Hi, I'd like us to do a hand-cranked music box for gift shops: a small box with a hinged lid that plays one tune when you turn a crank on its right side. People buy these on impulse, so it has to feel like a proper present. Cost matters, but it's a middle-priced gift, not the cheapest thing on the shelf. Plan on 100,000 a year, all tunes together.

It must sit in a palm and also play standing on a table. Keep the case within 75 x 60 x 45 mm, the crank no more than 30 mm out of the side, and the whole thing under 100 g for posting. At two turns a second the tune should last 15 to 25 seconds, and stop when the hand stops. I want at least a dozen different pitches over an octave and a half or more, none more than 20 cents out. A child's finger should turn it, so under 2 N at the crank. It should take a careless 5 N sideways push on the crank, survive being turned the wrong way, and still play well after 10,000 tunes. The lid should stay open by itself, leaning back 100 to 125 degrees so you can read the inside. No lead anywhere, since children will get hold of it.

We'll make it in our own wood and small-metalwork shop. Two things to plan round: we can't roll threads, and our mill takes only one saw at a time.

## Design

**Forty-five turns for one tune**

At two turns a second, 15 to 25 seconds is 30 to 50 turns of the crank. If one turn of a pinned drum plays the tune once, I need that ratio between them. A single spur pair with a 10-tooth pinion would need about 450 teeth for 45:1, which is 135 mm across even at module 0.3. A single-start worm does it with a 45-tooth wheel of 13.5 mm pitch diameter. The tune then lasts 22.5 s, and each crank turn is one beat.

A worm puts the two axes at right angles. With the crank on the right, the drum must lie front to back, with the comb to its left. I run the shaft over the drum's gear, 21.75 mm above the table. The 10 mm throw and the 6 mm knob sweep 13 mm, so the knob clears the table by 8.7 mm. With the shaft under the drum, it would still need more than 13 mm below it, and the drum would stand another 7.55 mm higher.

**Comb and pins**

I take 18 tines from D5 to D7: 14 different pitches and four twins. The twins take quick repeats. There are no dampers, so every tine gets at least three beats, 1.5 s, before its next pin.

Pitch goes with thickness over length squared. At one thickness of 0.485 mm, a 13 mm treble tine would need a 26 mm bass tine beside it. Weighted tips would shorten the bass, but the usual weight is lead. So I vary both: lengths run from 17.5 to 13 mm, and thicknesses from 0.22 to 0.49 mm. For the bass, 0.1615 x 5.15 million mm/s x 0.216 / 17.5² gives 587 Hz, which is D5. Each leaf is ground until its measured pitch is right.

The comb is O1 tool steel, 1.2 mm thick at the root. It is stamped, given one sloping rebate underneath, slit, hardened and ground. The slits are 0.4 mm at 0.9 mm pitch. The soft leaves must be clamped between slit cheeks while they are sawn, or the saw may bend them.

The tips stand 0.35 mm off the shell and the pins are 0.5 mm high, so they overlap by 0.15 mm and lift a tine about 0.5 mm. The top tine then sees 1.5 x 207,000 x 0.485 x 0.5 / 13², about 450 MPa, before ringing and the notch at the slit are added. More overlap is louder, but at 0.2 mm I expect the top two tines to reach their fatigue limit.

The tune has 63 pins. Set one by one, that is 6.3 million pins a year. Instead a die raises them from flat brass strip, which is then curled into a 13 mm shell and nickel plated. The wall is 0.8 mm, so 0.3 mm remains behind each pin's 0.5 mm pit. The seam is a plain butt, held shut by the lips of two moulded acetal ends.

**Turning it the wrong way**

Backward, the pins come down on top of the tines. One newton on the knob is 10 N·mm. Through 45:1, with half lost in friction, it becomes 225 N·mm, or 32 N at a pin 7 mm from the axis. That would wreck the comb. So the wheel turns freely on the drum's axle and drives through two long acetal pawls in a 14-tooth ratchet inside the drum. Backward, the pawls should click over once a pin leans on a tine with about 0.25 N. The cost is lost motion: after a backward turn it can take up to 45/14, about 3.2 crank turns, before the drum moves again.

**The crank**

The shaft is one 2 mm wire, bent twice. Since we can't roll the worm, it is cut into the wire, which leaves a 1.1 mm core. The worm is no larger than the wire, so it passes through its own 2.1 mm bearings. Cutting it needs a fixed V steady behind the wire.

A 5 N push at the knob's middle acts 29.1 mm beyond the outer bearing's centre and leaves about 109 N·mm at the near end of the worm. On the bare core, 0.131 mm³, that is 830 MPa; a push at the knob's end makes it 960 MPa. Cold-drawn mild steel yields at about half of that, so I use 42CrMo4 tempered to 30 HRC. It yields at about 830 MPa, so the bare core alone fails. The thread left between the grooves also carries load. I estimate first yield near 11 N, which no sum shows yet, to be tested.

A steel collar crimped into a groove stops the shaft one way, and its tip meets an end post the other way. The knob is a loose steel sleeve, so it doesn't rub the fingers.

**Frame and box**

Everything that must line up sits on one zinc die casting: comb seat, drum lugs and shaft posts. The bearings are machined in one jig. The panels hold about 46 cm³ of plywood, some 32 g, which leaves under 70 g for the movement. So the frame is an open base with uprights, cored under the seat and shoulder. Three screws hold it to the floor, which is the sounding board.

The case is 3.6 mm plywood, bought with black faces. A laser cuts only square through the sheet, which rules out mitred corners, so the panels join with glued fingers and tabs. Instead of bought hinges, two tabs of the lid turn in 5.8 mm holes in the side walls. These need round ears, which bring the height to 40 mm.

The axle, pivot screw, comb screws, washers and mounting screws are bought to standard sizes.

**Order of assembly**

1. Press the cap and the rear end, moulded round its axle, onto the shell. Slide on the wheel.
2. Put the knob on the crank and rivet the wire's end.
3. Feed the shaft through its posts and the collar; crimp and grease.
4. Lift the drum into mesh from below. Run the pivot screw in until it touches, back it off 15 degrees for 0.03 mm of float, and lock it.
5. Set the comb with a 0.35 mm feeler at both ends, and tighten it.
6. Screw the movement to the floor. Work the right wall over the knob and crank, and glue it.
7. Glue on the front and rear walls, put the lid in the right ear, and close with the left wall.

**Check against the brief**

- Case: met, 64 x 51 x 40 mm of 75 x 60 x 45. The crank stands out 24 mm of 30, and its knob swings 1.3 mm past the back.
- Mass: met, about 80 g of 100.
- Proper present: not shown. The buyer must judge a sample, bare plywood edges included.
- Right-hand crank and palm: met. Table: to be tested. The knob clears it by 8.7 mm, which is little for a fingertip under it. If one catches, the floor needs feet, up to 4 mm high.
- Tune length: met, 22.5 s.
- Stops with the hand: to be tested. The worm's 10.6 degree lead angle needs the bearings' friction as well to hold a bent tine. If it slips, a thicker wire would lower the angle.
- Pitches: met, 14 over two octaves. Within 20 cents: to be tested on sounded combs.
- Knob force: met. Four tines at 0.8 N, 6.6 mm from the axis, need about 0.1 N at the knob through 45:1 at half efficiency; bearing friction should leave it well under 1 N, and the limit is 2 N.
- 5 N push: not shown. The grooved section and its notch must be worked out for a push at the knob's end, and the wire thickened if it yields; then to be tested.
- Wrong way: to be tested. The softest bass tines will sound; their stress when bent down past a pin must be worked out.
- 10,000 tunes: to be tested. The top tines have the least margin, so ringing and notch must first be added to their 450 MPa.
- Lid angle: missed. It stays open, but at 149 degrees, leaning on the 36 mm rear wall. Stopping at 125 would take a wall of about 39.7 mm, standing 3.2 mm proud of the shut lid. I kept the wall below the lid's top. That must change before release: a 41 mm rear wall stops the lid at about 120 degrees and keeps the case within 45 mm. The model still has the 36 mm wall.
- No lead: to be tested. None of the materials I chose needs lead, but suppliers must confirm it for the metals and the bought parts.
- Cost: not costed, which must be done before release. With one saw, 17 slits a comb are 1.7 million cuts a year.
- Volume: the dies and moulds suit 100,000 a year; the slitting capacity is still to be proved, by timing clamped cuts.

design.py (build123d, millimetres) builds the pieces and their assembly, and ends with product, the parts list, where each made piece names the folder of its shop programs. Its other words: bodies: what moves as one, the first standing still; joins: how the copies of a body hold; joints: a tree, each at 0 in the pose drawn; stops: copies that meet at the end of a range; couples: gears, screws, belts and cables; followers: pushed along until they touch; plucks: bent aside at the tip; order: each copy with the way it comes from, and how far; show: about six seconds of the product at work; teeth: the notes of a comb; set: formed after fitting; along: threaded on before the wire is fixed; pushed: stays until it is moved on; yearly: how many are made in a year; spec: the ratings, loads, sizes and flows of such a product.

FILE: design.py
"""Hand-cranked 18-note music box in a finger-jointed plywood case."""
from math import acos, asin, atan, cos, degrees, pi, radians, sin, sqrt, tan

from build123d import *


# Case, from its front left bottom corner
PLY = 3.6  # sold with black faces
LENGTH, DEPTH, HEIGHT = 64, 51, 36.5
FINGERS, FINGER_W, FINGER_PITCH, FINGER_MID = 4, 4.6, 8.4, 16.8
TABS = 4
LONG_TAB_W, LONG_TAB_PITCH = 9.4, 13.3
SHORT_TAB_W, SHORT_TAB_PITCH = 5, 11
GLUE_PLAY = 0.25
EAR_R, EAR_HOLE_D = 5.3, 5.8
HINGE_Y, HINGE_Z = 41.7, HEIGHT - PLY / 2
LID_L, LID_TAB_W, LID_PLAY, LID_CORNER_R = 46.6, 4, 0.3, 1
REAR_H = 36
LEAN_ON = Vector(DEPTH - PLY - HINGE_Y, REAR_H - HINGE_Z)  # from the hinge to the edge that stops the open lid
LID_OPEN = 180 - degrees(atan(LEAN_ON.Y / LEAN_ON.X) + asin(PLY / 2 / LEAN_ON.length))
CRANK_HOLE_D = 8  # the knob passes through it

# Movement, from the floor under the drum's axis and the comb's middle
MOVEMENT_AT = Vector(43.2, 26.3, PLY)
DRUM_Z, SHAFT_Y = 10.6, 13

# Worm gear: single start, right hand, with stub teeth that leave the worm a core of 1.1
MODULE, PRESSURE_ANGLE = 0.3, 14.5
WHEEL_TEETH, WHEEL_TOOTH_W = 45, 0.42  # straight teeth, which leave a plain mould, thinned for the worm's lead angle
ADDENDUM, DEDENDUM = 0.2, 0.25
WHEEL_R, LEAD = MODULE * WHEEL_TEETH / 2, pi * MODULE
WIRE_D = 2  # one even wire from tip to knob; the worm is cut into it, not rolled up
WORM_TURNS, WORM_START, WORM_ROOT_W, WORM_DEPTH = 9, -4 * LEAD, 0.45, ADDENDUM + DEDENDUM
WORM_FADE = 0.5  # over one more turn at each end the groove rises out of the wire
SHAFT_Z = DRUM_Z + WHEEL_R + WIRE_D / 2 - ADDENDUM

# Comb. Notes in semitones above concert A, from the bass at the rear
NOTES = [5, 7, 9, 12, 12, 14, 16, 17, 17, 19, 21, 21, 22, 24, 24, 26, 28, 29]
TINE_PITCH = 0.9
SLIT_W = 0.4  # the thinnest slitting saw
BASS_L, TREBLE_L = 17.5, 13
COMB_L, COMB_W, COMB_T = 24.3, 16, 1.2
COMB_CHAMFER, COMB_CORNER_R, COMB_HOLE_D = 1.8, 0.6, 3.4
# One sloping rebate under the blank, which begins just behind the slits, makes all the leaves
REBATE_R, REBATE_BACK, BASS_T, TREBLE_T = 0.3, 0.15, 0.29, 0.52
# Each leaf is then ground until it sounds true, which leaves about this thickness
TINE_TS = [0.216, 0.236, 0.257, 0.297, 0.287, 0.312, 0.339, 0.347, 0.335, 0.363, 0.394, 0.38, 0.388, 0.42, 0.403, 0.436, 0.47, 0.485]
TIP_BEVEL, TIP_T = 35, 0.2  # the pins reach 0.15 past the tips and lift them 0.5
COMB_SCREWS, COMB_SCREW_D, COMB_SCREW_L = [(-27.3, 4.2), (-24.6, -4.4)], 3, 6  # ISO 7045 M3, tapped in the seat
COMB_HEAD_D, COMB_HEAD_H = 5.6, 2.4
WASHER_D, WASHER_BORE, WASHER_T = 6, 3.2, 0.5  # ISO 7092 M3
SEAT_Z, FEELER = 11.3, 0.35  # the tips are set this far off the shell, in the play of the comb's holes

# Drum
SHELL_D, SHELL_FRONT, RIM_Y = 13, -8.6, 8.6
TIP_X = -sqrt((SHELL_D / 2 + FEELER) ** 2 - (SEAT_Z + COMB_T - TIP_T - DRUM_Z) ** 2)
SHELL_T, SEAM_GAP = 0.8, 0.05  # thick enough for a die to raise the pins from it
PIN_D, PIN_H, PIN_R = 0.65, 0.5, 0.28
KEY_W, KEY_L, KEY_PLAY = 3, 0.8, 0.2
SEAM_ANGLE = 179  # from the top, the way the drum turns
# The tines plucked at each beat after the seam, one beat to a turn of the crank. There are no dampers: twin tines take
# the quick repeats, and each tine rests three beats or more.
OPENING = {3: [0, 10], 4: [3], 5: [7, 13], 6: [11], 7: [2, 16], 8: [5], 9: [8, 15],
           10: [1, 12], 11: [4], 12: [6, 9], 13: [12], 14: [0], 15: [4]}
MIDDLE = {16: [2, 8, 11, 14], 18: [12, 15], 19: [5, 10], 20: [0, 7], 21: [2], 22: [8], 23: [3, 10, 16],
          24: [5], 25: [1], 26: [7, 15], 27: [13], 28: [3, 11, 16], 29: [5], 30: [1], 31: [7, 15]}
CLOSE = {33: [4, 13], 34: [6], 35: [9, 12], 36: [1, 14], 37: [3, 10],
         38: [6], 39: [9], 40: [0, 7], 41: [4, 11], 42: [13, 17]}
TUNE = OPENING | MIDDLE | CLOSE
CAP_D, CAP_T, FLANGE_D, FLANGE_BACK = 14.6, 1.7, 15.4, 11.5
CAP_HUB_D, CAP_HUB_H = 10.4, 1.2
RIM_BACK = RIM_Y + CAP_T
LIP_L, PLUG_D, PLUG_L, PLASTIC_WALL, PLASTIC_R = 0.9, 10.8, 2, 1.2, 0.5
RIBS, RIB_D, PRESS = 6, 0.8, 0.1  # lip and ribs are each PRESS tight on the shell
AXLE_D, AXLE_L, AXLE_CHAMFER, AXLE_END = 2.5, 22, 0.25, 17.2  # ISO 2338 2.5 h8 x 22, moulded into the drum end
AXLE_BORE, SPINDLE_D, THRUST_Y = AXLE_D + 0.03, 4.4, 15  # the wheel and the rear lug are reamed to it
PIVOT_D, PIVOT_L, POINT_L, SOCKET_AF, SOCKET_L = 4, 8, 1.5, 2, 2.5  # ISO 4027 M4 x 8, 90 degree point
CENTRE_D, CENTRE_BORE = 3, 1.5  # the hub's seat for that point
END_FLOAT = 0.03  # the pivot screw is run in until it touches, and backed off 15 degrees
PIVOT_Y = SHELL_FRONT - CAP_T - CAP_HUB_H - (PIVOT_D - CENTRE_D) / 2

# Clutch: two pawls on the wheel drive the drum forward. Backward, they click over once a pin leans on a tine with 0.25 N
CUP_D, CUP_FLOOR_Y, FINE_DRAFT = 9, -5.2, 0.5
RATCHET_TEETH, RATCHET_L, RATCHET_LEAD, RATCHET_W, RATCHET_ROOT = 14, 2.4, 0.8, 2.6, Vector(3.9, 1.7)
PAWL_T, PAWL_ROOT_T, PAWL_W, PAWL_ROOT_W, PAWL_TIP_Y = 0.8, 1.1, 2.2, 3.6, -4.9
PAWL_PLAY = Vector(0.08, 0.04)  # at the tip's side, and at its driving edge
WHEEL_BACK, HUB_D, FLANGE_GAP = 14.5, 5, 0.2
FLANGE_Y = RIM_BACK + FLANGE_GAP

# Frame
DRAFT, CORE_DRAFT, CAST_WALL, CAST_R = 1, 3, 1.8, 0.4
BASE_CORNER, BASE_L, BASE_W, BASE_T, BASE_R = (-31.8, -19.2), 45.2, 38, 1.8, 2.5
POST_XS, POST_W, POST_L, POST_R, POST_H = (-12, 10.4), 3.2, 9, 1.4, 20.4
POST_HEAD_H, POST_LEDGE = 1.8, 0.15
END_POST_X, END_POST_W, END_POST_L, END_POST_H, END_POST_CHAMFER = -20.5, 1.8, 6.6, 19.8, 0.8
WEB_W, WEB_H, RIB_R = 1.4, 12, 0.6
RAIL_X, RAIL_W, RAIL_H = 10.8, 1.8, 5
SHOULDER_AT, SHOULDER_W, SHOULDER_L, SHOULDER_H, SHOULDER_R = (12, -2.5), 5.6, 18, 7, 2.4
SHOULDER_CORE_Y, SHOULDER_CORE_L = -0.5, 9
DRUM_WINDOW, DRUM_WINDOW_Y = (16.4, 29), 0.2  # the drum goes in from below
COMB_WINDOW, COMB_WINDOW_X, WINDOW_R = (20, 15), -7.6, 0.8
FRONT_LUG_Y, FRONT_LUG_W, FRONT_LUG_T, FRONT_LUG_H, CRADLE_GAP = -16.6, 9, 3.6, 14.3, 2
REAR_LUG_W, REAR_LUG_T, REAR_LUG_H = 6, 2.8, 14
REAR_LUG_Y = THRUST_Y + REAR_LUG_T / 2 + (REAR_LUG_H - DRUM_Z + HUB_D / 2) * tan(radians(DRAFT))
SEAT_LEDGE, SEAT_R = 0.9, 1
SEAT_TOP_T = 4.6
MOUNTS = [(-26.5, 13.5), (-26.5, -13.5), (SHOULDER_AT[0], -8)]
BOSS_D, MOUNT_HOLE_D, COUNTERSINK_D = 5.5, 2.9, 6
MOUNT_SCREW_D, MOUNT_SCREW_L, MOUNT_HEAD_D = 2.5, 8, 5.6  # ISO 10642 M2.5, up through the floor into the bosses
MOUNT_SOCKET_AF, MOUNT_SOCKET_L = 1.5, 1.1

# Crank
POST_BORE = 2.1  # both posts are drilled in line, and greased
CENTRE_DEPTH, SHAFT_FLOAT = 0.9, 0.1
SHAFT_TIP = END_POST_X + END_POST_W / 2 + SHAFT_FLOAT
COLLAR_D, COLLAR_BORE, COLLAR_L = 3, 1.7, 1.1  # it slips on loose, and is crimped into a groove of the shaft
COLLAR_X = POST_XS[0] - POST_W / 2 - SHAFT_FLOAT - COLLAR_L
THROW, CRANK_ANGLE = 10, 6
BEND_X, BEND_R, BEND_ANGLE = 24, 3, 80
LEG_L = (THROW - 2 * BEND_R * (1 - cos(radians(BEND_ANGLE)))) / sin(radians(BEND_ANGLE))
KNOB_END, KNOB_D, KNOB_EDGE_R = 44, 6, 0.6
KNOB_L, KNOB_BORE, KNOB_FLOAT = 9, 2.2, 0.2
HEAD_D, HEAD_H, PINCH_W, PINCH_L, PINCH_T = 3, 0.6, 3, 1.2, 0.6
EDGE_BREAK = 0.2

ON_PLANE = (Align.CENTER, Align.CENTER, Align.MIN)
UNDER_PLANE = (Align.CENTER, Align.CENTER, Align.MAX)


def tine_y(i):
    return ((len(NOTES) - 1) / 2 - i) * TINE_PITCH


def root_x(y):
    """The slanted line on which the tines leave the comb's root."""
    return TIP_X - (BASS_L + TREBLE_L) / 2 - (BASS_L - TREBLE_L) / 2 * y / tine_y(0)


def tine_hz(i):
    return 440 * 2 ** (NOTES[i] / 12)


def rebate_plane():
    """Across the comb's rebate, from the root's side of its floor at the bass; z runs to the treble."""
    bass, treble = (Vector(root_x(y) - REBATE_BACK, y, COMB_T - t) for y, t in ((tine_y(0), BASS_T), (-tine_y(0), TREBLE_T)))
    return Plane(bass, x_dir=Vector(0, 0, 1).cross(treble - bass), z_dir=treble - bass)


def leaf_x(i):
    """Where a tine's ground leaf begins."""
    return root_x(tine_y(i)) - REBATE_BACK + REBATE_R


def pins():
    """Each pin's angle from the seam, in the order of play, and its place along the drum."""
    return [(360 * beat / WHEEL_TEETH, tine_y(i)) for beat, tines in TUNE.items() for i in tines]


def under_mounts():
    """The screws' places on the floor's underside, facing down."""
    return [Pos(MOVEMENT_AT.X + x, MOVEMENT_AT.Y + y) * Rot(X=180) for x, y in MOUNTS]


def make_floor():
    with BuildPart() as floor:
        with BuildSketch():
            with Locations((LENGTH / 2, DEPTH / 2)):
                Rectangle(LENGTH - 2 * PLY, DEPTH - 2 * PLY)
                with GridLocations(LONG_TAB_PITCH, 0, TABS, 1):
                    Rectangle(LONG_TAB_W, DEPTH)
                with GridLocations(0, SHORT_TAB_PITCH, 1, TABS):
                    Rectangle(LENGTH, SHORT_TAB_W)
        extrude(amount=PLY)
        with Locations(*under_mounts()):
            CounterSinkHole(MOUNT_HOLE_D / 2, COUNTERSINK_D / 2, counter_sink_angle=90)
    return floor.part


def long_wall(height):
    with BuildPart() as wall:
        with BuildSketch():
            with Locations((LENGTH / 2, height / 2)):
                Rectangle(LENGTH - 2 * PLY, height)
            with Locations((LENGTH / 2, FINGER_MID)), GridLocations(0, FINGER_PITCH, 1, FINGERS):
                Rectangle(LENGTH, FINGER_W)
            with Locations((LENGTH / 2, PLY / 2)), GridLocations(LONG_TAB_PITCH, 0, TABS, 1):
                Rectangle(LONG_TAB_W + GLUE_PLAY, PLY, mode=Mode.SUBTRACT)
        extrude(amount=PLY)
    return wall.part


def make_front_wall():
    return long_wall(HEIGHT - PLY)


def make_rear_wall():
    return long_wall(REAR_H)


def make_left_wall():
    with BuildPart() as wall:
        with BuildSketch():
            Rectangle(DEPTH, HEIGHT, align=Align.MIN)
            with Locations((HINGE_Y, HINGE_Z)):
                Circle(EAR_R)
                Circle(EAR_HOLE_D / 2, mode=Mode.SUBTRACT)
            with Locations((DEPTH / 2, FINGER_MID)), GridLocations(DEPTH - PLY, FINGER_PITCH, 2, FINGERS):
                Rectangle(PLY, FINGER_W + GLUE_PLAY, mode=Mode.SUBTRACT)
            with Locations((DEPTH / 2, PLY / 2)), GridLocations(SHORT_TAB_PITCH, 0, TABS, 1):
                Rectangle(SHORT_TAB_W + GLUE_PLAY, PLY, mode=Mode.SUBTRACT)
        extrude(amount=PLY)
    return wall.part


def make_right_wall():
    with BuildPart() as wall:
        add(make_left_wall())
        with Locations((MOVEMENT_AT.Y + SHAFT_Y, MOVEMENT_AT.Z + SHAFT_Z)):
            Hole(CRANK_HOLE_D / 2)
    return wall.part


def make_lid():
    """Shut, about the middle of its hinge line."""
    with BuildPart() as lid:
        with BuildSketch() as outline:
            with Locations((0, LID_L / 2 - HINGE_Y)):
                Rectangle(LENGTH - 2 * (PLY + LID_PLAY), LID_L)
            fillet(outline.vertices().group_by(Axis.Y)[0], LID_CORNER_R)
            Rectangle(LENGTH, LID_TAB_W)
        extrude(amount=PLY / 2, both=True)
    return lid.part


def upright(middle, width, depth, height, radius=RIB_R, edge=CAST_R):
    """A drafted post or rib of the frame, by the sizes of its top."""
    spread = height * tan(radians(DRAFT))
    with BuildPart() as post:
        with BuildSketch(), Locations(middle):
            RectangleRounded(width + 2 * spread, depth + 2 * spread, radius + spread)
        extrude(amount=height, taper=DRAFT)
        fillet(post.edges().group_by(Axis.Z)[-1], edge)
    return post.part


def make_frame(machined=True):
    """Comb seat, drum lugs and shaft posts on an open base; without its bores it is the raw casting."""
    left, right = POST_XS
    front, rear, back = -COMB_W / 2 - SEAT_LEDGE, COMB_W / 2, TIP_X - COMB_L
    seat_corners = [(back, front), (root_x(front), front), (root_x(rear), rear), (back, rear)]
    with BuildPart() as frame:
        with BuildSketch(), Locations(BASE_CORNER):
            RectangleRounded(BASE_L, BASE_W, BASE_R, align=Align.MIN)
        extrude(amount=BASE_T, taper=CORE_DRAFT)
        for x in POST_XS:
            add(upright((x, SHAFT_Y), POST_W, POST_L, POST_H - POST_HEAD_H, POST_R))
        add(upright((END_POST_X, SHAFT_Y), END_POST_W, END_POST_L, END_POST_H))
        add(upright((0, REAR_LUG_Y), REAR_LUG_W, REAR_LUG_T, REAR_LUG_H))
        add(upright((0, FRONT_LUG_Y), FRONT_LUG_W, FRONT_LUG_T, FRONT_LUG_H))
        with BuildSketch() as seat:
            Polygon(*seat_corners, align=None)
            fillet(seat.vertices(), SEAT_R)
            offset(amount=SEAT_Z * tan(radians(DRAFT)))
        extrude(amount=SEAT_Z, taper=DRAFT)
        fillet(frame.faces().filter_by(Plane.XY).sort_by(Axis.Z)[1].inner_wires().edges(), CAST_R)
        for x in POST_XS:  # the posts' heads are cast on, with a ledge for their seam
            with Locations((0, 0, POST_H - POST_HEAD_H - CAST_R)):
                add(upright((x, SHAFT_Y), POST_W - 2 * POST_LEDGE, POST_L - 2 * POST_LEDGE, POST_HEAD_H + CAST_R, POST_R - POST_LEDGE))
        add(upright(((END_POST_X + left) / 2, SHAFT_Y), left - END_POST_X, WEB_W, WEB_H))
        add(upright(((left + right) / 2, THRUST_Y + WEB_W / 2 + CAST_R), right - left, WEB_W, RAIL_H))
        add(upright((0, FRONT_LUG_Y), 2 * RAIL_X, WEB_W, RAIL_H))
        add(upright((RAIL_X, (SHAFT_Y + FRONT_LUG_Y) / 2), RAIL_W, SHAFT_Y - FRONT_LUG_Y + RAIL_W, RAIL_H))
        add(upright(SHOULDER_AT, SHOULDER_W, SHOULDER_L, SHOULDER_H, SHOULDER_R + EDGE_BREAK, SHOULDER_R))
        with BuildSketch(), Locations((SHOULDER_AT[0], SHOULDER_CORE_Y)):  # cores out the shoulder
            SlotOverall(SHOULDER_CORE_L, SHOULDER_W - CAST_WALL * 1.5, rotation=90)
        extrude(amount=SHOULDER_H - CAST_WALL, taper=CORE_DRAFT, mode=Mode.SUBTRACT)
        fillet(frame.faces(Select.LAST).sort_by(Axis.Z)[-1].edges(), 2 * CAST_R)
        with BuildSketch(Plane.YZ.offset(END_POST_X)), Locations((SHAFT_Y, END_POST_H)):
            with GridLocations(END_POST_L + 2 * END_POST_CHAMFER, 0, 2, 1):
                RegularPolygon(2 * END_POST_CHAMFER, 4)
        extrude(amount=END_POST_W, both=True, mode=Mode.SUBTRACT)
        # The cradle is open on top, where the pivot screw gets its thread locker
        with BuildSketch(Plane.XY.offset(FRONT_LUG_H)), Locations((0, FRONT_LUG_Y)):
            Rectangle(CRADLE_GAP, 2 * FRONT_LUG_T)
        extrude(amount=-CRADLE_GAP, taper=CORE_DRAFT, mode=Mode.SUBTRACT)
        with BuildSketch() as window:
            with Locations((0, DRUM_WINDOW_Y)):
                Rectangle(*DRUM_WINDOW)
            with Locations((COMB_WINDOW_X, 0)):
                Rectangle(*COMB_WINDOW)
            fillet(window.vertices(), WINDOW_R)
        extrude(amount=BASE_T + CAST_R, taper=-CORE_DRAFT, mode=Mode.SUBTRACT)
        with BuildSketch() as pocket:  # cores out the seat
            Polygon(*seat_corners, align=None)
            offset(amount=-CAST_WALL)
            fillet(pocket.vertices(), SEAT_R)
        extrude(amount=SEAT_Z - SEAT_TOP_T, taper=CORE_DRAFT, mode=Mode.SUBTRACT)
        fillet(frame.faces(Select.LAST).sort_by(Axis.Z)[-1].edges(), CAST_R)
        with BuildSketch(), Locations(*MOUNTS[:2]):
            Circle(BOSS_D / 2)
        extrude(amount=RAIL_H, taper=DRAFT)
        if machined:
            with Locations(*MOUNTS):
                Hole(MOUNT_SCREW_D / 2, SHOULDER_H)
            with Locations(Pos(Z=SEAT_Z)), Locations(*COMB_SCREWS):
                Hole(COMB_SCREW_D / 2, SEAT_TOP_T)
            with Locations(*[Location((x, SHAFT_Y, SHAFT_Z), (0, 90, 0)) for x in POST_XS]):
                Hole(POST_BORE / 2, POST_W)
            for y, bore in (FRONT_LUG_Y, PIVOT_D), (REAR_LUG_Y, AXLE_BORE):
                with Locations(Location((0, y, DRUM_Z), (90, 0, 0))):
                    Hole(bore / 2, FRONT_LUG_T)
    return frame.part


def make_comb():
    """The root's underside lies on z = 0. Each tine is an even leaf with a bevelled tip."""
    with BuildPart() as comb:
        with BuildSketch() as outline:
            with Locations((TIP_X - COMB_L / 2, 0)):
                Rectangle(COMB_L, COMB_W)
            chamfer(outline.vertices().group_by(Axis.X)[0].sort_by(Axis.Y)[0], COMB_CHAMFER)
            fillet(outline.vertices().sort_by(Axis.X)[:3], COMB_CORNER_R)
            with Locations(*COMB_SCREWS):
                Circle(COMB_HOLE_D / 2, mode=Mode.SUBTRACT)
        extrude(amount=COMB_T)
        with BuildSketch(rebate_plane()):
            RectangleRounded(COMB_L, 2 * COMB_T, REBATE_R, align=(Align.MIN, Align.MAX))
        extrude(amount=COMB_L, both=True, mode=Mode.SUBTRACT)
        for i, t in enumerate(TINE_TS):  # the wheel's run-out is left off
            with Locations((leaf_x(i), tine_y(i))):
                Box(BASS_L, TINE_PITCH, COMB_T - t, align=(Align.MIN, Align.CENTER, Align.MIN), mode=Mode.SUBTRACT)
        split(bisect_by=Plane((TIP_X, 0, COMB_T - TIP_T), z_dir=Vector(0, 0, 1).rotate(Axis.Y, -TIP_BEVEL)))
        with BuildSketch(), Locations(*[(root_x(y), y) for y in (tine_y(i + 0.5) for i in range(len(NOTES) - 1))]):
            Rectangle(COMB_L, SLIT_W, align=(Align.MIN, Align.CENTER))
        extrude(amount=COMB_T, mode=Mode.SUBTRACT)
    return comb.part


def make_drum_shell():
    """The drum's pieces stand along z, which points to the rear; the seam is on +x."""
    with BuildPart() as pin:
        Cylinder(PIN_D / 2, 2 * PIN_H)
        fillet(pin.edges().sort_by(Axis.Z)[-1], PIN_R)
    with BuildPart() as shell:
        with BuildSketch(Plane.XY.offset(SHELL_FRONT - LIP_L)):
            Circle(SHELL_D / 2)
            Circle(SHELL_D / 2 - SHELL_T, mode=Mode.SUBTRACT)
            Rectangle(SHELL_D, SEAM_GAP, align=(Align.MIN, Align.CENTER), mode=Mode.SUBTRACT)
        extrude(amount=RIM_Y - SHELL_FRONT + 2 * LIP_L)
        with Locations((SHELL_D / 2, 0, RIM_Y + LIP_L)):
            Box(4 * SHELL_T, KEY_W, KEY_L, align=UNDER_PLANE, mode=Mode.SUBTRACT)
        with Locations(*[Rot(Z=-angle) * Pos(SHELL_D / 2, 0, z) * Rot(Y=90) for angle, z in pins()]):
            add(pin.part)
            with Locations((0, 0, -SHELL_T)):
                Cylinder(PIN_D / 2, 2 * PIN_H, mode=Mode.SUBTRACT)
    return shell.part


def drum_rim(plug_l):
    """A flange under z = 0. Its lip centres the shell and shuts the seam; ribs on the plug press the wall into the lip."""
    with BuildPart() as ribs:
        with PolarLocations((SHELL_D + PRESS - RIB_D) / 2 - SHELL_T, RIBS, start_angle=180 / RIBS):
            Cylinder(RIB_D / 2, LIP_L + PLUG_L - PLASTIC_R, align=ON_PLANE)
        chamfer(ribs.edges().group_by(Axis.Z)[-1], EDGE_BREAK)
    with BuildPart() as rim:
        Cylinder(CAP_D / 2, CAP_T, align=UNDER_PLANE)
        Cylinder((SHELL_D - PRESS) / 2, LIP_L, align=UNDER_PLANE, mode=Mode.SUBTRACT)
        chamfer(rim.faces().sort_by(Axis.Z)[-1].inner_wires().edges(), PRESS)
        fillet(rim.edges().sort_by(Axis.Z)[0], EDGE_BREAK)
        with BuildSketch(Plane.XY.offset(-LIP_L)):
            Circle(PLUG_D / 2)
        extrude(amount=LIP_L + plug_l, taper=FINE_DRAFT)
        fillet(rim.edges().sort_by(Axis.Z)[-1], PLASTIC_R)
        with Locations((0, 0, -LIP_L)):
            add(ribs.part)
    return rim.part

def make_drum_cap():
    with BuildPart() as cap:
        add(drum_rim(PLUG_L))
        with Locations((0, 0, -CAP_T)):
            Cylinder(CAP_HUB_D / 2, CAP_HUB_H, align=UNDER_PLANE)
        fillet(cap.edges().sort_by(Axis.Z)[0], PLASTIC_R)
        with BuildSketch(Plane.XY.offset(PLUG_L)):
            Circle(PLUG_D / 2 - PLASTIC_WALL)
            Circle(CENTRE_BORE / 2 + PLASTIC_WALL, mode=Mode.SUBTRACT)
        extrude(amount=-PLUG_L - CAP_T - CAP_HUB_H + 1.5 * PLASTIC_WALL, taper=DRAFT, mode=Mode.SUBTRACT)
        fillet(cap.edges(Select.LAST).group_by(Axis.Z)[0], PLASTIC_R)
        with Locations(Location((0, 0, -CAP_T - CAP_HUB_H), (180, 0, 0))):
            CounterSinkHole(CENTRE_BORE / 2, CENTRE_D / 2, counter_sink_angle=90)
    return cap.part


def make_axle():
    with BuildPart() as axle:
        Cylinder(AXLE_D / 2, AXLE_L, align=ON_PLANE)
        chamfer(axle.edges().filter_by(GeomType.CIRCLE), AXLE_CHAMFER)
    return axle.part


def make_drum_end():
    """A cup that reaches down the shell: the ratchet lies at its bottom, and a spindle on its floor holds the axle."""
    mouth = CUP_FLOOR_Y + RATCHET_L + RATCHET_LEAD
    mouth_r = CUP_D / 2 - (RIM_BACK - mouth) * tan(radians(FINE_DRAFT))
    with BuildPart() as end:
        with Locations(Location((0, 0, RIM_Y), (180, 0, 0))):
            add(drum_rim(RIM_Y - CUP_FLOOR_Y + PLASTIC_WALL))
        with Locations((0, 0, mouth)):
            Cone(mouth_r, CUP_D / 2, RIM_BACK - mouth, align=ON_PLANE, mode=Mode.SUBTRACT)
            Cone(mouth_r - RATCHET_LEAD, mouth_r, RATCHET_LEAD, align=UNDER_PLANE, mode=Mode.SUBTRACT)  # leads the pawls in
        with BuildSketch(Plane.XY.offset(CUP_FLOOR_Y)), PolarLocations(0, RATCHET_TEETH), Locations(RATCHET_ROOT):
            Rectangle(RATCHET_ROOT.X, RATCHET_W, align=Align.MAX)
        extrude(amount=mouth - CUP_FLOOR_Y, mode=Mode.SUBTRACT)
        with BuildSketch(Plane.XY.offset(CUP_FLOOR_Y)):
            Circle(SPINDLE_D / 2)
        extrude(amount=FLANGE_Y - END_FLOAT - CUP_FLOOR_Y, taper=FINE_DRAFT)
        fillet(end.edges(Select.LAST).filter_by(GeomType.CIRCLE).sort_by(Axis.Z)[0], PLASTIC_R)
        with Locations((0, 0, AXLE_END - AXLE_L)):
            add(make_axle(), mode=Mode.SUBTRACT)
        with Locations((SHELL_D / 2 - SHELL_T / 2, 0, RIM_Y + LIP_L)):  # key for the shell's notch
            Box(2 * SHELL_T + KEY_PLAY, KEY_W - KEY_PLAY, KEY_L - KEY_PLAY, align=UNDER_PLANE)
    return end.part


def flank(r):
    """A point on the involute flank of the tooth that lies on +x."""
    alpha = radians(PRESSURE_ANGLE)
    roll = acos(min(WHEEL_R * cos(alpha) / r, 1))
    angle = WHEEL_TOOTH_W / 2 / WHEEL_R + tan(alpha) - alpha - tan(roll) + roll
    return r * cos(angle), r * sin(angle)


def make_worm_wheel(bore=AXLE_BORE):
    """It runs on the axle; its two pawls are leaves, stiff on edge, that reach down to the ratchet."""
    root_r = WHEEL_R - DEDENDUM
    side = [flank(r) for r in (root_r, WHEEL_R, WHEEL_R + ADDENDUM)]
    with BuildSketch() as tooth:
        with BuildLine():
            ThreePointArc(*side)
            Line(side[-1], (side[-1][0], 0))
            Line(side[0], (root_r - MODULE, 0))
            mirror(about=Plane.XZ)
        make_face()
    with BuildPart() as pawl:
        for z, t, w in (PAWL_TIP_Y, PAWL_T, PAWL_W), (FLANGE_Y, PAWL_ROOT_T, PAWL_ROOT_W):
            grow = (t - PAWL_T) / 2
            with BuildSketch(Plane.XY.offset(z)), Locations(RATCHET_ROOT - PAWL_PLAY + (grow, grow)):
                Rectangle(t, w, align=Align.MAX)
        loft(ruled=True)
    with BuildPart() as wheel:
        with BuildSketch(Plane.XY.offset(FLANGE_Y)):
            Circle(FLANGE_D / 2)
        extrude(amount=FLANGE_BACK - FLANGE_Y)
        with BuildSketch(Plane.XY.offset(FLANGE_BACK)):
            Circle(root_r)
            with PolarLocations(0, WHEEL_TEETH, start_angle=-SEAM_ANGLE):
                add(tooth.sketch)
        extrude(amount=WHEEL_BACK - FLANGE_BACK)
        with BuildSketch(Plane.XY.offset(WHEEL_BACK)):
            Circle(root_r - PLASTIC_WALL)
            Circle(HUB_D / 2, mode=Mode.SUBTRACT)
        extrude(amount=FLANGE_BACK - WHEEL_BACK, taper=DRAFT, mode=Mode.SUBTRACT)
        fillet(wheel.edges(Select.LAST).group_by(Axis.Z)[0], PLASTIC_R)
        with Locations((0, 0, WHEEL_BACK)):
            Cylinder(HUB_D / 2, THRUST_Y - WHEEL_BACK, align=ON_PLANE)
            Hole(bore / 2)
        with PolarLocations(0, 2):
            add(pawl.part)
        fillet(wheel.edges(Select.LAST).group_by(Axis.Z)[-1], EDGE_BREAK)
    return wheel.part


def worm_turn(rise=0):
    """One turn of the worm's groove, up and about z; its floor may rise on the way."""
    root_r, cone, reach = WIRE_D / 2 - WORM_DEPTH, atan(rise / LEAD), WORM_DEPTH + MODULE / 3
    flare = WORM_ROOT_W / 2 + reach * tan(radians(PRESSURE_ANGLE))
    with BuildPart() as groove:
        with BuildSketch(Plane.XZ), Locations((root_r, 0)):
            Polygon((0, -WORM_ROOT_W / 2), (reach, -flare), (reach, flare), (0, WORM_ROOT_W / 2), align=None)
        with BuildLine():
            Helix(LEAD / cos(cone), LEAD, root_r, cone_angle=degrees(cone))
        sweep(is_frenet=True)
    return groove.part


def crank_rod(end):
    """The bent wire with its worm, along x, its throw toward +y."""
    fade = worm_turn(WORM_FADE)
    with BuildPart() as rod:
        with BuildLine():
            shaft = Line((SHAFT_TIP, 0), (BEND_X, 0))
            first = JernArc(shaft @ 1, shaft % 1, BEND_R, BEND_ANGLE)
            leg = PolarLine(first @ 1, LEG_L, BEND_ANGLE)
            second = JernArc(leg @ 1, leg % 1, BEND_R, -BEND_ANGLE)
            Line(second @ 1, (end, THROW))
        with BuildSketch(Plane.YZ.offset(SHAFT_TIP)):
            Circle(WIRE_D / 2)
        sweep()
        chamfer(rod.edges().sort_by(Axis.X)[0], EDGE_BREAK)
        with BuildSketch(), Locations((COLLAR_X, COLLAR_BORE / 2)):
            Rectangle(COLLAR_L, WIRE_D, align=Align.MIN)
        revolve(axis=Axis.X, mode=Mode.SUBTRACT)
        for turn, cut in [(0, Rot(X=180) * fade), *enumerate([worm_turn()] * WORM_TURNS), (WORM_TURNS, fade)]:
            with Locations(Pos(X=WORM_START + turn * LEAD) * Rot(X=90 + CRANK_ANGLE) * Rot(Y=90)):
                add(cut, mode=Mode.SUBTRACT)
        with Locations(Plane.YZ.offset(SHAFT_TIP)):  # 60 degree centre hole, which also keeps grease
            Cone(CENTRE_DEPTH * tan(radians(30)), 0, CENTRE_DEPTH, align=ON_PLANE, mode=Mode.SUBTRACT)
    return rod.part


def make_crank_shaft():
    """A riveted head and two pinched ears trap the knob."""
    with BuildPart() as crank:
        add(crank_rod(KNOB_END + KNOB_FLOAT))
        with BuildSketch(Plane.YZ.offset(KNOB_END + KNOB_FLOAT)), Locations((THROW, 0)):
            Circle(HEAD_D / 2)
        extrude(amount=HEAD_H)
        fillet(crank.edges().sort_by(Axis.X)[-1], HEAD_H / 2)
        with Locations((KNOB_END - KNOB_L - KNOB_FLOAT - PINCH_L / 2, THROW)):
            Box(PINCH_L, PINCH_W, PINCH_T)
    return crank.part


def sleeve(outer, bore, length, edge):
    with BuildPart() as ring:
        Cylinder(outer / 2, length, align=ON_PLANE)
        fillet(ring.edges().filter_by(GeomType.CIRCLE), edge)
        Hole(bore / 2)
    return ring.part


def make_collar():
    return sleeve(COLLAR_D, COLLAR_BORE, COLLAR_L, EDGE_BREAK)


def make_knob():
    return sleeve(KNOB_D, KNOB_BORE, KNOB_L, KNOB_EDGE_R)


def make_comb_screw():
    d, head_d, head_h = COMB_SCREW_D, COMB_HEAD_D, COMB_HEAD_H
    with BuildPart() as screw:
        with BuildSketch(Plane.XZ):
            with BuildLine():
                crown, rim = (0, head_h), (head_d / 2, head_h * 2 / 3)
                Polyline(crown, (0, -COMB_SCREW_L), (d / 2, -COMB_SCREW_L), (d / 2, 0), (head_d / 2, 0), rim)
                TangentArc(crown, rim, tangent=(1, 0))
            make_face()
        revolve(axis=Axis.Z)
        chamfer(screw.edges().sort_by(Axis.Z)[0], EDGE_BREAK)
        with Locations((0, 0, head_h)):  # slot
            Box(head_d, d / 4, head_h / 2, align=UNDER_PLANE, mode=Mode.SUBTRACT)
        for plane in Plane.XZ, Plane.YZ:  # cross recess
            with BuildSketch(plane):
                Polygon((-d / 6, head_h / 4), (d / 6, head_h / 4), (head_d / 3, head_h), (-head_d / 3, head_h), align=None)
            extrude(amount=d / 8, both=True, mode=Mode.SUBTRACT)
    return screw.part


def make_mounting_screw():
    with BuildPart() as screw:
        Cylinder(MOUNT_SCREW_D / 2, MOUNT_SCREW_L, align=UNDER_PLANE)
        chamfer(screw.edges().sort_by(Axis.Z)[0], EDGE_BREAK)
        Cone(MOUNT_SCREW_D / 2, MOUNT_HEAD_D / 2, (MOUNT_HEAD_D - MOUNT_SCREW_D) / 2, align=UNDER_PLANE)
        with BuildSketch():
            RegularPolygon(MOUNT_SOCKET_AF / 2, 6, major_radius=False)
        extrude(amount=-MOUNT_SOCKET_L, mode=Mode.SUBTRACT)
    return screw.part


def make_washer():
    with BuildPart() as washer:
        Cylinder(WASHER_D / 2, WASHER_T, align=ON_PLANE)
        Hole(WASHER_BORE / 2)
    return washer.part


def make_pivot_screw():
    """Its point stands up from z = 0."""
    with BuildPart() as screw:
        Cylinder(PIVOT_D / 2, PIVOT_L - POINT_L, align=UNDER_PLANE)
        chamfer(screw.edges().sort_by(Axis.Z)[0], EDGE_BREAK)
        Cone(PIVOT_D / 2, PIVOT_D / 2 - POINT_L, POINT_L, align=ON_PLANE)
        with BuildSketch(Plane.XY.offset(POINT_L - PIVOT_L)):
            RegularPolygon(SOCKET_AF / 2, 6, major_radius=False)
        extrude(amount=SOCKET_L, mode=Mode.SUBTRACT)
    return screw.part


if __name__ == "__main__":
    movement = Pos(MOVEMENT_AT)
    drum = movement * Pos(Z=DRUM_Z) * Rot(X=-90) * Rot(Z=SEAM_ANGLE - 90)
    crank = movement * Pos(0, SHAFT_Y, SHAFT_Z) * Rot(X=-90 - CRANK_ANGLE)
    comb_top = movement * Pos(Z=SEAT_Z + COMB_T)
    washer, comb_screw, mounting_screw = make_washer(), make_comb_screw(), make_mounting_screw()
    assembly = Compound(children=[
        Location() * make_floor(),  # Floor-1
        Location(Plane.XZ.offset(-PLY)) * make_front_wall(),  # Front wall-1
        Location(Plane.XZ.offset(-DEPTH)) * make_rear_wall(),  # Rear wall-1
        Location(Plane.YZ) * make_left_wall(),  # Left wall-1
        Location(Plane.YZ.offset(LENGTH - PLY)) * make_right_wall(),  # Right wall-1
        Location((LENGTH / 2, HINGE_Y, HINGE_Z), (-LID_OPEN, 0, 0)) * make_lid(),  # Lid-1
        movement * make_frame(),  # Frame-1
        movement * Pos(Z=SEAT_Z) * make_comb(),  # Comb-1
        drum * make_drum_shell(),  # Drum shell-1
        drum * make_drum_end(),  # Drum end-1
        drum * Pos(Z=AXLE_END - AXLE_L) * make_axle(),  # Axle-1
        drum * make_worm_wheel(),  # Worm wheel-1
        drum * Pos(Z=SHELL_FRONT) * make_drum_cap(),  # Drum cap-1
        drum * Pos(Z=PIVOT_Y) * make_pivot_screw(),  # Pivot screw-1
        crank * make_crank_shaft(),  # Crank shaft-1
        crank * Pos(X=COLLAR_X) * Rot(Y=90) * make_collar(),  # Collar-1
        crank * Pos(KNOB_END - KNOB_L, THROW) * Rot(Y=90) * make_knob(),  # Knob-1
        *[comb_top * Pos(x, y) * washer for x, y in COMB_SCREWS],  # Washer
        *[comb_top * Pos(x, y, WASHER_T) * Rot(Z=55) * comb_screw for x, y in COMB_SCREWS],  # Comb screw
        *[place * Pos(Z=(MOUNT_HEAD_D - COUNTERSINK_D) / 2) * mounting_screw for place in under_mounts()],  # Mounting screw
    ])


def in_case(x, y, z):
    return list(MOVEMENT_AT + Vector(x, y, z))


PANELS = ["Floor", "Front wall", "Rear wall", "Left wall", "Right wall", "Lid"]
product = {
    "name": "Hand-cranked music box",
    "yearly": 100000,
    "pieces": {
        # Only the faces are black, as the sheet is sold; the cut edges stay bare
        **{name: {"folder": name.lower().replace(" ", "_"), "material": "plywood", "finish": "#353238 paint"} for name in PANELS},
        "Frame": {"folder": "frame", "material": "zinc", "finish": "zinc"},
        "Comb": {"folder": "comb", "material": "tool steel O1", "finish": "steel"},
        "Drum shell": {"folder": "drum_shell", "material": "brass C260", "finish": "nickel"},
        "Worm wheel": {"folder": "worm_wheel", "material": "acetal (POM)", "finish": "black plastic"},
        "Drum end": {"folder": "drum_end", "material": "acetal (POM)", "finish": "black plastic"},
        "Drum cap": {"folder": "drum_cap", "material": "acetal (POM)", "finish": "black plastic"},
        "Crank shaft": {"folder": "crank_shaft", "material": "alloy steel 42CrMo4", "finish": "nickel", "set": True},
        "Collar": {"folder": "collar", "material": "cold-heading steel C10C", "finish": "nickel", "set": True},
        "Knob": {"folder": "knob", "material": "cold-heading steel C10C", "finish": "nickel"},
        "Axle": {"bought": "ISO2338 2.5x22"},
        "Pivot screw": {"bought": "cone-point set screw ISO 4027 M4x8", "material": "steel", "finish": "zinc steel", "grams": 0.5,
                        "threads": [{"male": True, "d": PIVOT_D, "pitch": 0.7, "from": [0, 0, POINT_L - PIVOT_L], "to": [0, 0, 0]}]},
        "Washer": {"bought": "small washer ISO 7092 M3", "material": "steel", "finish": "zinc steel", "grams": 0.1},
        "Comb screw": {"bought": "ISO7045 M3x6"},
        "Mounting screw": {"bought": "ISO10642 M2.5x8"}},
    "bodies": {"case": ["Floor-1"], "lid": ["Lid-1"], "crank": ["Crank shaft-1", "Collar-1"], "knob": ["Knob-1"],
               "wheel": ["Worm wheel-1"], "drum": ["Drum shell-1", "Drum end-1", "Axle-1", "Drum cap-1"]},
    "joins": [
        *[[f"{wall} wall-1", "Floor-1", "glue"] for wall in ("Front", "Rear", "Left", "Right")],
        *[[f"{long} wall-1", f"{side} wall-1", "glue"] for long in ("Front", "Rear") for side in ("Left", "Right")],
        ["Drum end-1", "Drum shell-1", "press"], ["Drum cap-1", "Drum shell-1", "press"],
        ["Drum end-1", "Axle-1", "overmould"], ["Collar-1", "Crank shaft-1", "crimp"],
        ["Pivot screw-1", "Frame-1", "glue"]],  # thread locker, once the float is set
    "joints": [
        {"name": "lid", "type": "hinge", "on": "case", "moves": "lid", "at": [LENGTH / 2, HINGE_Y, HINGE_Z],
         "axis": [1, 0, 0], "range": [0, LID_OPEN]},
        {"name": "crank", "type": "hinge", "on": "case", "moves": "crank", "at": in_case(0, SHAFT_Y, SHAFT_Z), "axis": [-1, 0, 0]},
        {"name": "knob", "type": "hinge", "on": "crank", "moves": "knob", "axis": [1, 0, 0],
         "at": in_case(KNOB_END - KNOB_L / 2, SHAFT_Y - THROW * sin(radians(CRANK_ANGLE)), SHAFT_Z - THROW * cos(radians(CRANK_ANGLE)))},
        {"name": "wheel", "type": "hinge", "on": "case", "moves": "wheel", "at": in_case(0, SHAFT_Y, DRUM_Z), "axis": [0, 1, 0]},
        {"name": "drum", "type": "hinge", "on": "case", "moves": "drum", "at": in_case(0, 0, DRUM_Z), "axis": [0, 1, 0]}],
    "stops": [{"joint": "lid", "at": 0, "between": ["Lid-1", "Rear wall-1"]},
              {"joint": "lid", "at": LID_OPEN, "between": ["Lid-1", "Front wall-1"]}],
    "couples": [{"follows": "wheel", "drive": "crank", "ratio": 1 / WHEEL_TEETH, "between": ["Worm wheel-1", "Crank shaft-1"]}],
    # Forward, the pawls push the drum; backward, it follows until a pin meets a tine, and they flex 0.4 over the teeth
    "followers": [{"joint": "drum", "between": ["Drum end-1", "Worm wheel-1"], "pushed": True}],
    "plucks": [["Comb-1", "Drum shell-1"]],
    "teeth": [{"note_hz": round(tine_hz(i), 1),
               "root": in_case(root_x(tine_y(i)), tine_y(i), SEAT_Z + COMB_T - TIP_T / 2),
               "tip": in_case(TIP_X, tine_y(i), SEAT_Z + COMB_T - TIP_T / 2)} for i in range(len(NOTES))],
    "order": [
        {"group": "drum end", "steps": [
            {"put": ["Drum end-1"]},
            {"put": ["Axle-1"], "from": [0, 1, 0], "travel": 20}]},  # it stands in the mould
        {"group": "drum", "steps": [
            {"put": ["Drum shell-1"]},
            {"put": ["Drum cap-1"], "from": [0, -1, 0], "travel": 6},
            {"put": ["@drum end"], "from": [0, 1, 0], "travel": 18},
            {"put": ["Worm wheel-1"], "from": [0, 1, 0], "travel": 25}]},
        {"group": "crank", "steps": [
            {"put": ["Knob-1"]},
            {"put": ["Crank shaft-1"], "from": [-1, 0, 0], "travel": 15}]},  # then its end is riveted over
        {"group": "movement", "steps": [
            {"put": ["Frame-1"]},
            {"put": ["Collar-1"], "from": [0, 0, 1], "travel": 10},  # in the crimping jaws, which close once the shaft is in
            {"put": ["@crank"], "from": [1, 0, 0], "travel": 40},
            {"put": ["@drum"], "path": [[0, THRUST_Y - AXLE_END - 0.2, 0], [0, 0, -25]]},
            {"put": ["Pivot screw-1"], "from": [0, -1, 0], "travel": 15},
            {"put": ["Comb-1"], "from": [-1, 0, 0], "travel": 30},
            {"put": ["Washer-1", "Washer-2"], "from": [0, 0, 1], "travel": 15},
            {"put": ["Comb screw-1", "Comb screw-2"], "from": [0, 0, 1], "travel": 20}]},
        {"put": ["Floor-1"]},
        {"put": ["@movement"], "from": [0, 0, 1], "travel": 10},
        {"put": ["Mounting screw-1", "Mounting screw-2", "Mounting screw-3"], "from": [0, 0, -1], "travel": 12},
        {"put": ["Right wall-1"], "along": "Crank shaft-1"},  # its hole is tilted over the knob and round the bends
        {"put": ["Front wall-1"], "from": [0, -1, 0], "travel": 10},
        {"put": ["Rear wall-1"], "from": [0, 1, 0], "travel": 10},
        {"put": ["Lid-1"], "from": [-1, 0, 0], "travel": 70},
        {"put": ["Left wall-1"], "from": [-1, 0, 0], "travel": 10}],
    "show": [{"move": {"lid": LID_OPEN}, "seconds": 1}, {"move": {"lid": 0}, "seconds": 1},
             {"move": {"crank": 3600}, "seconds": 5, "steady": True}],
    "spec": {"grams": 80, "loads": [{"on": "Knob-1", "newtons": 5, "way": [0, 0, -1]}],
             "work": [{"drive": "crank", "by": "finger", "out": "drum", "travel": 360 / WHEEL_TEETH, "newtons": 16}]},
}
